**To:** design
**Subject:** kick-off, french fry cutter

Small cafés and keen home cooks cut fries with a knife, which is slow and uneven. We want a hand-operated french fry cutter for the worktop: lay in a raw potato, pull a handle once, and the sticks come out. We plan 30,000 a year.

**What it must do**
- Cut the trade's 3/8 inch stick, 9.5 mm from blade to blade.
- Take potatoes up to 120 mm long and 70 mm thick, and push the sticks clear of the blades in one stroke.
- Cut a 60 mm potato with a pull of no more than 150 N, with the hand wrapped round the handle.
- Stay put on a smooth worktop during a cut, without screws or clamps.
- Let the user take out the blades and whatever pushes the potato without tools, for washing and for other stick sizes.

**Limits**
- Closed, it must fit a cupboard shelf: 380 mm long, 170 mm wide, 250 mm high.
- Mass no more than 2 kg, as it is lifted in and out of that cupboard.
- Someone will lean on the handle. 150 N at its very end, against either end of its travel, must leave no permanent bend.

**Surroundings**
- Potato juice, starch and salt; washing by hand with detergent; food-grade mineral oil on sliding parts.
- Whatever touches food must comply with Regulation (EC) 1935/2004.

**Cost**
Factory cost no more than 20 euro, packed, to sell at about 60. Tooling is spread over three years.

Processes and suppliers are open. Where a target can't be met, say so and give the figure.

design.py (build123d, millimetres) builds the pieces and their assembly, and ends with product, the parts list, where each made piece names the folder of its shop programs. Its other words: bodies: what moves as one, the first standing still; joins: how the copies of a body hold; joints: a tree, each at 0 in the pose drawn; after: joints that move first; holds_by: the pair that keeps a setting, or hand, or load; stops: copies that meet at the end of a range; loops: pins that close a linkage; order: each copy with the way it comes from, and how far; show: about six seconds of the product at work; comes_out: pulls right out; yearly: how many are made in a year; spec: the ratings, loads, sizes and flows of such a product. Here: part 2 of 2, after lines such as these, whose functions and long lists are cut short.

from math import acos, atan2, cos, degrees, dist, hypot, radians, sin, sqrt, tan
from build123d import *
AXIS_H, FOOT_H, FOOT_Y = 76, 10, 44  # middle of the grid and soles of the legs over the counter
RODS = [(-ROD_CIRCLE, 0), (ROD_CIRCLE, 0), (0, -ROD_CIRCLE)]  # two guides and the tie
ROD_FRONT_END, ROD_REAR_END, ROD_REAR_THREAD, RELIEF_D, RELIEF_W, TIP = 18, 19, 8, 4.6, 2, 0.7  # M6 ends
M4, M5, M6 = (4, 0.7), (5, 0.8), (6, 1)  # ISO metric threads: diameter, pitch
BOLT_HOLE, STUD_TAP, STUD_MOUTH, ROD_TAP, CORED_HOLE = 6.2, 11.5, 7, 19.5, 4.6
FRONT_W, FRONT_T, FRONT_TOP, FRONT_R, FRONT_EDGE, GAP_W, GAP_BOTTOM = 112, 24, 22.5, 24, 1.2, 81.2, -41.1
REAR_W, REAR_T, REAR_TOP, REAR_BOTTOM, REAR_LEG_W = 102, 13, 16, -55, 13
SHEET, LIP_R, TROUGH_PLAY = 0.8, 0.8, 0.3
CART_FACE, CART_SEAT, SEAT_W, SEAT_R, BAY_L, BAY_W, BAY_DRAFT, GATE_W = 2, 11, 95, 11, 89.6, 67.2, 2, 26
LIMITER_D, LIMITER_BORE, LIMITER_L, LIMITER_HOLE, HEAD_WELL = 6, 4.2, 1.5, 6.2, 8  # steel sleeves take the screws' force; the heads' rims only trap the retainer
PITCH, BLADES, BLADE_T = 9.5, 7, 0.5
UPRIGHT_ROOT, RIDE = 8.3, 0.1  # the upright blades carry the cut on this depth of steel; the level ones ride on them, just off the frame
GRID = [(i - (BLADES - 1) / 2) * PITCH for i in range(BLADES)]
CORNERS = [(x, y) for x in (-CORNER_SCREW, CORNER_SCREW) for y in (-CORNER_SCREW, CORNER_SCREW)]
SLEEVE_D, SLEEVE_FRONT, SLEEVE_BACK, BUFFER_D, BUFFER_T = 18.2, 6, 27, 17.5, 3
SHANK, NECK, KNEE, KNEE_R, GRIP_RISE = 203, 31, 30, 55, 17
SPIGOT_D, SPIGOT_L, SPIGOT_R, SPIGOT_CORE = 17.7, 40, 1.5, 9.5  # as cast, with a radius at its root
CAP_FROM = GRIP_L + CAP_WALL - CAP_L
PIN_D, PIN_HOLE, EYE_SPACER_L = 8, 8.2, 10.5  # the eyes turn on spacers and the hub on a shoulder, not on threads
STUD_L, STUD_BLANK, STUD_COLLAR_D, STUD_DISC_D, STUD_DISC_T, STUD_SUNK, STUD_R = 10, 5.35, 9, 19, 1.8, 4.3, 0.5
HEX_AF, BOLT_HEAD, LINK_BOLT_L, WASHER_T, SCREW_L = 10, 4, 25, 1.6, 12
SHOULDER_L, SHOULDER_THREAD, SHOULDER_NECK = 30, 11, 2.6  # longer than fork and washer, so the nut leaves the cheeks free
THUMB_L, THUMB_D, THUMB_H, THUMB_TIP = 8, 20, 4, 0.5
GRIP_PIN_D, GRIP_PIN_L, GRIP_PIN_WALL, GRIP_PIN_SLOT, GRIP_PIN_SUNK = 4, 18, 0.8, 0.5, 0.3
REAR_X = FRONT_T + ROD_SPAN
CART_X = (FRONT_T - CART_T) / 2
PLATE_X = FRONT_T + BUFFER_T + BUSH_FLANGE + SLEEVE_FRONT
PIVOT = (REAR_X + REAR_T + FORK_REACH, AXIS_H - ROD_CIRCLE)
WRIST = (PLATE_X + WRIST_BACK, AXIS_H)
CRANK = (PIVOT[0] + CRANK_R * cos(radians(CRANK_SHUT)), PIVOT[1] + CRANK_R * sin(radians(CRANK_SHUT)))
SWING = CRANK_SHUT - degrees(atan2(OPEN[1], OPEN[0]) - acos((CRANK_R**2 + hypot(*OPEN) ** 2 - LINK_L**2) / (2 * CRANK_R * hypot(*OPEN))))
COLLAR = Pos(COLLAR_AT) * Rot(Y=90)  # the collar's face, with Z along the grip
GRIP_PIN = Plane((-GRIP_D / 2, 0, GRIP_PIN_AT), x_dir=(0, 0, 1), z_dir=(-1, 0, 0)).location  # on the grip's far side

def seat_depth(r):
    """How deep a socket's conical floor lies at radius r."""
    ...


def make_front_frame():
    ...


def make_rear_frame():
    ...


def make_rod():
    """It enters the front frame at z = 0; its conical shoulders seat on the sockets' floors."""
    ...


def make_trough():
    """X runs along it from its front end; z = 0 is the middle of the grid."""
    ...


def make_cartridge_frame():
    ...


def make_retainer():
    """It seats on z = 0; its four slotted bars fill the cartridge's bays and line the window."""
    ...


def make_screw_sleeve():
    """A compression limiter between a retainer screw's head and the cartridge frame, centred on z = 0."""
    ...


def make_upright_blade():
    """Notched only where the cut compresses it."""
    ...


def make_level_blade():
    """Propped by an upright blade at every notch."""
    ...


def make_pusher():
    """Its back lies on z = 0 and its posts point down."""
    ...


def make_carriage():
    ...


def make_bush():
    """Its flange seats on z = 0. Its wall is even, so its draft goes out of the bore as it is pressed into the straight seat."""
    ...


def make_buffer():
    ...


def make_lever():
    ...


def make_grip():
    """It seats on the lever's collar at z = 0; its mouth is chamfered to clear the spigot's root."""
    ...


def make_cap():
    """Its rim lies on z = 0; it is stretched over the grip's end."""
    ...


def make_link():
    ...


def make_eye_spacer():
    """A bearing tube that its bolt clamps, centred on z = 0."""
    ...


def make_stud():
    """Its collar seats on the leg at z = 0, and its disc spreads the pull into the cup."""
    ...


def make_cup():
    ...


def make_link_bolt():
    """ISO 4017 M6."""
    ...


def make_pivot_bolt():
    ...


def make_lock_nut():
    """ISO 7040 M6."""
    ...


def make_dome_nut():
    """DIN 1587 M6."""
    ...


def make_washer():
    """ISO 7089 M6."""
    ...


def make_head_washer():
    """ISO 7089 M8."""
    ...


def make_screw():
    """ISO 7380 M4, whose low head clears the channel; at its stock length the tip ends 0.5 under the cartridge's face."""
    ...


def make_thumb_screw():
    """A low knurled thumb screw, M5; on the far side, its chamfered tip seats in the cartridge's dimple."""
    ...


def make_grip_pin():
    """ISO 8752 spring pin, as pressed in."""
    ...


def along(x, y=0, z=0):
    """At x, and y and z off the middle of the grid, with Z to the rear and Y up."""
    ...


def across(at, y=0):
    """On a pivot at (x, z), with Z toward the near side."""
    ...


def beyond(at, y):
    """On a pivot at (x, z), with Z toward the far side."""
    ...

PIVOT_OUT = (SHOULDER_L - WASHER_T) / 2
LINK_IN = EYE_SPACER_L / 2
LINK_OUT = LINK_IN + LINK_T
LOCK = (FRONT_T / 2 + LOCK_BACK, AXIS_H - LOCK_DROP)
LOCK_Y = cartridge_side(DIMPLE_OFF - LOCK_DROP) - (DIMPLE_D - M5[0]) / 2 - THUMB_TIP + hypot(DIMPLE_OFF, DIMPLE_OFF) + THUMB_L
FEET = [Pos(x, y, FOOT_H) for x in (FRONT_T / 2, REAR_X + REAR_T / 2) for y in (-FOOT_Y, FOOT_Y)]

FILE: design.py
if __name__ == "__main__":
    rod, cup, link, bush, buffer = make_rod(), make_cup(), make_link(), make_bush(), make_buffer()
    upright, level, screw, screw_sleeve, eye_spacer = make_upright_blade(), make_level_blade(), make_screw(), make_screw_sleeve(), make_eye_spacer()
    stud, link_bolt, lock_nut, dome_nut = make_stud(), make_link_bolt(), make_lock_nut(), make_dome_nut()
    lever_at = beyond(PIVOT, 0) * Rot(Z=GRIP_RISE)
    link_at, link_lean = (Vector(WRIST) + Vector(CRANK)) / 2, Rot(Z=degrees(atan2(CRANK[1] - WRIST[1], CRANK[0] - WRIST[0])))
    assembly = Compound(children=[
        along(FRONT_T / 2) * make_front_frame(),  # Front frame-1
        along(REAR_X) * make_rear_frame(),  # Rear frame-1
        *[along(FRONT_T, *at) * rod for at in RODS],  # Rod
        *[along(REAR_X + REAR_T, *at) * Rot(Z=30) * dome_nut for at in RODS],  # Dome nut
        *[along(FRONT_T, *at) * buffer for at in RODS[:2]],  # Buffer
        Pos(FRONT_T + TROUGH_PLAY, 0, AXIS_H) * make_trough(),  # Trough-1
        *[foot * cup for foot in FEET],  # Cup
        *[foot * stud for foot in FEET],  # Stud
        along(CART_X) * make_cartridge_frame(),  # Cartridge frame-1
        along(CART_X + CART_SEAT) * make_retainer(),  # Retainer-1
        *[along(CART_X + CART_FACE, y) * Rot(90, 90, 0) * upright for y in GRID],  # Upright blade
        *[along(CART_X + CART_FACE + RIDE, 0, z) * Rot(X=90) * level for z in GRID],  # Level blade
        *[along(CART_X + CART_SEAT + LIMITER_L / 2, *at) * screw_sleeve for at in CORNERS],  # Screw sleeve
        *[along(CART_X + CART_SEAT + LIMITER_L, *at) * screw for at in CORNERS],  # Retainer screw
        beyond(LOCK, LOCK_Y) * make_thumb_screw(),  # Thumb screw-1
        along(PLATE_X) * make_pusher(),  # Pusher-1
        along(PLATE_X) * make_carriage(),  # Carriage-1
        *[along(PLATE_X - SLEEVE_FRONT, *at) * Rot(Y=180) * bush for at in RODS[:2]],  # Bush
        *[along(PLATE_X + SLEEVE_BACK, *at) * bush for at in RODS[:2]],  # Bush
        lever_at * make_lever(),  # Lever-1
        lever_at * COLLAR * make_grip(),  # Grip-1
        lever_at * COLLAR * GRIP_PIN * Pos(Z=-GRIP_PIN_SUNK) * make_grip_pin(),  # Grip pin-1
        lever_at * COLLAR * Pos(Z=CAP_FROM) * make_cap(),  # Cap-1
        *[across(tuple(link_at), y) * link_lean * link for y in (-LINK_IN, LINK_OUT)],  # Link
        *[across(at) * eye_spacer for at in (WRIST, CRANK)],  # Eye spacer
        across(WRIST, -LINK_OUT) * link_bolt,  # Link bolt-1
        beyond(WRIST, LINK_OUT) * lock_nut,  # Lock nut-1
        beyond(CRANK, LINK_OUT) * link_bolt,  # Link bolt-2
        across(CRANK, -LINK_OUT) * lock_nut,  # Lock nut-2
        beyond(PIVOT, -PIVOT_OUT) * make_pivot_bolt(),  # Pivot bolt-1
        across(PIVOT, -PIVOT_OUT - WASHER_T) * lock_nut,  # Lock nut-3
        across(PIVOT, -PIVOT_OUT) * make_washer(),  # Washer-1
        beyond(PIVOT, PIVOT_OUT) * make_head_washer(),  # Head washer-1
    ])

def copies(name, count):
    return [f"{name}-{i + 1}" for i in range(count)]


def made(folder, material, finish, **more):
    return {"folder": folder, "material": material, "finish": finish, **more}


def bought(name):
    return {"bought": name, "material": "stainless steel 304", "finish": "stainless steel"}


def thread(size, male, start, end):
    return {"male": male, "d": size[0], "pitch": size[1], "from": list(start), "to": list(end)}


def step(names, way, travel):
    return {"put": names, "from": way, "travel": travel}


FRONT, BACK, NEAR, FAR, ABOVE, BELOW = [-1, 0, 0], [1, 0, 0], [0, -1, 0], [0, 1, 0], [0, 0, 1], [0, 0, -1]
GRIP_WAY = [-cos(radians(GRIP_RISE)), 0, sin(radians(GRIP_RISE))]
CASTING, STAINLESS = "aluminium A380", "stainless steel 304"

product = {
    "name": "Lever french fry cutter",
    "yearly": 30000,
    "pieces": {
        "Front frame": made("front_frame", CASTING, "aluminium", threads=[thread(M6, False, (*at, FRONT_T / 2 - seat_depth(M6[0] / 2)), (*at, FRONT_T / 2 - ROD_TAP)) for at in RODS]),
        "Rear frame": made("rear_frame", CASTING, "aluminium"),
        "Rod": made("rod", STAINLESS, "stainless steel", threads=[thread(M6, True, (0, 0, -seat_depth(M6[0] / 2) - RELIEF_W), (0, 0, -ROD_FRONT_END))]),
        "Trough": made("trough", STAINLESS, "polished stainless steel"),
        "Buffer": made("buffer", "rubber NBR", "black rubber"),
        "Cup": made("cup", "rubber NBR", "black rubber"),
        "Stud": made("stud", STAINLESS, "stainless steel", threads=[thread(M6, True, (0, 0, M6[1]), (0, 0, STUD_L))]),
        "Cartridge frame": made("cartridge_frame", CASTING, "aluminium"),
        "Retainer": made("retainer", "acetal (POM)", "black plastic"),
        "Screw sleeve": made("screw_sleeve", STAINLESS, "stainless steel"),
        "Upright blade": made("upright_blade", "stainless steel 420", "stainless steel"),
        "Level blade": made("level_blade", "stainless steel 420", "stainless steel"),
        "Pusher": made("pusher", "acetal (POM)", "black plastic"),
        "Carriage": made("carriage", CASTING, "aluminium"),
        "Bush": made("bush", "acetal (POM)", "black plastic"),
        "Lever": made("lever", CASTING, "aluminium"),
        "Grip": made("grip", "aluminium 6061-T6", "black paint"),
        "Cap": made("cap", "TPE", "black plastic"),
        "Link": made("link", STAINLESS, "stainless steel"),
        "Eye spacer": made("eye_spacer", STAINLESS, "stainless steel"),
        "Dome nut": bought("DIN1587 M6"),
        "Lock nut": bought("ISO7040 M6"),
        "Washer": bought("ISO7089 M6"),
        "Head washer": bought("ISO7089 M8"),
        "Grip pin": {**bought(f"slotted spring pin ISO 8752 {GRIP_PIN_D} x {GRIP_PIN_L}, stainless"), "material": "stainless spring steel 301", "grams": 1},
        "Link bolt": bought(f"ISO4017 M6x{LINK_BOLT_L}"),
        "Pivot bolt": {**bought(f"shoulder screw {PIN_D} x {SHOULDER_L}, M6, ISO 7379, stainless"), "grams": 19, "threads": [thread(M6, True, (0, 0, -SHOULDER_NECK), (0, 0, -SHOULDER_THREAD))]},
        "Retainer screw": bought(f"ISO7380 M4x{SCREW_L}"),
        "Thumb screw": {**bought(f"knurled thumb screw M5 x {THUMB_L}, low, head {THUMB_D} x {THUMB_H}"), "grams": 10.8, "threads": [thread(M5, True, (0, 0, 0), (0, 0, -THUMB_L))]},
    },
    "bodies": {
        "frame": ["Front frame-1", "Rear frame-1"],
        "lever": ["Lever-1", "Grip-1", "Grip pin-1", "Cap-1"],
        "links": [*copies("Link", 2), *copies("Eye spacer", 2), *copies("Link bolt", 2), *copies("Lock nut", 2)],
        "carriage": ["Carriage-1", "Pusher-1", *copies("Bush", 4)],
        "cartridge": ["Cartridge frame-1", "Retainer-1", *copies("Upright blade", BLADES), *copies("Level blade", BLADES), *copies("Screw sleeve", 4), *copies("Retainer screw", 4)],
        "thumb screw": ["Thumb screw-1"],
    },
    "joins": [
        *[[bush, "Carriage-1", "press"] for bush in copies("Bush", 4)],
        *[[buffer, rod, "press"] for buffer, rod in zip(copies("Buffer", 2), copies("Rod", 2))],
        *[[cup, stud, "overmould"] for cup, stud in zip(copies("Cup", 4), copies("Stud", 4))],
        *[[rod, "Front frame-1", "glue"] for rod in copies("Rod", 3)],  # food-grade anaerobic retaining compound locks the thread and fills the socket, which so shares the bending
        ["Pusher-1", "Carriage-1", "snap"],
        ["Grip-1", "Lever-1", "glue"],  # epoxy fills the play round the spigot, and the pin locks the grip
        *[["Grip pin-1", piece, "press"] for piece in ("Grip-1", "Lever-1")],
        ["Cap-1", "Grip-1", "press"],
    ],
    "joints": [
        {"name": "lever", "type": "hinge", "on": "frame", "moves": "lever", "at": [PIVOT[0], 0, PIVOT[1]], "axis": FAR, "range": [0, SWING], "holds_by": "hand"},
        {"name": "link", "type": "hinge", "on": "lever", "moves": "links", "at": [CRANK[0], 0, CRANK[1]], "axis": FAR},
        {"name": "stroke", "type": "slide", "on": "frame", "moves": "carriage", "at": [PLATE_X, 0, AXIS_H], "axis": BACK},
        {"name": "lock", "type": "screw", "on": "frame", "moves": "thumb screw", "at": [LOCK[0], LOCK_Y, LOCK[1]], "axis": FAR, "pitch": M5[1], "range": [0, 2880], "comes_out": True},
        {"name": "grid", "type": "slide", "on": "frame", "moves": "cartridge", "at": [FRONT_T / 2, 0, AXIS_H], "axis": ABOVE, "range": [0, 80], "comes_out": True,
         "after": {"lever": SWING, "lock": 1080}, "holds_by": "hand"},  # it drops home by its weight, and there the thumb screw locks it
    ],
    "loops": [{"between": ["links", "carriage"], "at": [WRIST[0], 0, WRIST[1]], "axis": FAR}],
    "stops": [
        {"joint": "lever", "at": 0, "between": ["Bush-1", "Buffer-1"]},
        {"joint": "lever", "at": SWING, "between": ["Bush-3", "Rear frame-1"]},
        {"joint": "grid", "at": 0, "between": ["Cartridge frame-1", "Front frame-1"]},
    ],
    "order": [
        {"group": "cartridge", "steps": [
            {"put": ["Retainer-1"]},
            step(copies("Level blade", BLADES), FRONT, 20),
            step(copies("Upright blade", BLADES), FRONT, 20),
            step(["Cartridge frame-1"], FRONT, 30),
            step(copies("Screw sleeve", 4), BACK, 20),
            step(copies("Retainer screw", 4), BACK, 20),  # to 1.2 N m, with food-grade thread locker
        ]},
        {"group": "carriage", "steps": [
            {"put": ["Carriage-1"]},
            step(["Bush-1", "Bush-2"], FRONT, 20),
            step(["Bush-3", "Bush-4"], BACK, 20),
            step(["Eye spacer-1"], NEAR, 15),
            step(copies("Link", 2), BACK, 30),
            step(["Link bolt-1"], NEAR, LINK_BOLT_L + 1),
            step(["Lock nut-1"], FAR, 12),
            step(["Pusher-1"], FRONT, 30),
        ]},
        *[{"group": foot, "steps": [{"put": [stud]}, step([cup], BELOW, 20)]} for foot, stud, cup in zip(copies("foot", 4), copies("Stud", 4), copies("Cup", 4))],
        {"group": "lever", "steps": [{"put": ["Lever-1"]}, step(["Eye spacer-2"], NEAR, 20)]},
        {"put": ["Front frame-1"]},
        step(["@cartridge"], ABOVE, 90),
        step(["Thumb screw-1"], FAR, THUMB_L + 2),
        step(copies("Rod", 3), BACK, 35),  # degreased, with activator and compound; to 3 N m, with a 7 mm spanner on the flats
        step(copies("Buffer", 2), BACK, 210),
        step(["Trough-1"], BACK, 210),
        step(["@carriage"], BACK, 230),
        step(["Rear frame-1"], BACK, 40),
        step(copies("Dome nut", 3), BACK, 50),  # dry, so that the rear frame, trough and carriage come off again; all nuts to 4 N m
        step(["@lever"], ABOVE, 90),
        step(["Head washer-1"], FAR, 10),
        step(["Pivot bolt-1"], FAR, SHOULDER_L + SHOULDER_THREAD + 2),
        step(["Washer-1"], NEAR, 15),
        step(["Lock nut-3"], NEAR, 15),
        step(["Link bolt-2"], FAR, LINK_BOLT_L + 1),
        step(["Lock nut-2"], NEAR, 12),
        step(["Grip-1"], GRIP_WAY, SPIGOT_L + 5),
        step(["Grip pin-1"], FAR, GRIP_PIN_L + 2),
        step(["Cap-1"], GRIP_WAY, 35),
        *[step([f"@{cup}"], BELOW, 20) for cup in copies("foot", 4)],
    ],
    "show": [
        {"move": {"lever": SWING}, "seconds": 1.6},
        {"move": {"lever": 0}, "seconds": 1.4},
        {"move": {"lever": SWING}, "seconds": 1.6},
        {"move": {"lever": 0}, "seconds": 1.4},
    ],
    "spec": {  # before friction, 150 N at the grip's end gives 740 N at the pusher in mid-stroke and 1500 N at its end
        "work": [{"drive": "lever", "by": "arm", "out": "stroke", "travel": 145, "newtons": 600}],
        "loads": [{"joint": "lever", "newtons": 150}],
        "size": [377, 168, 246],
        "grams": 1630,
    },
}
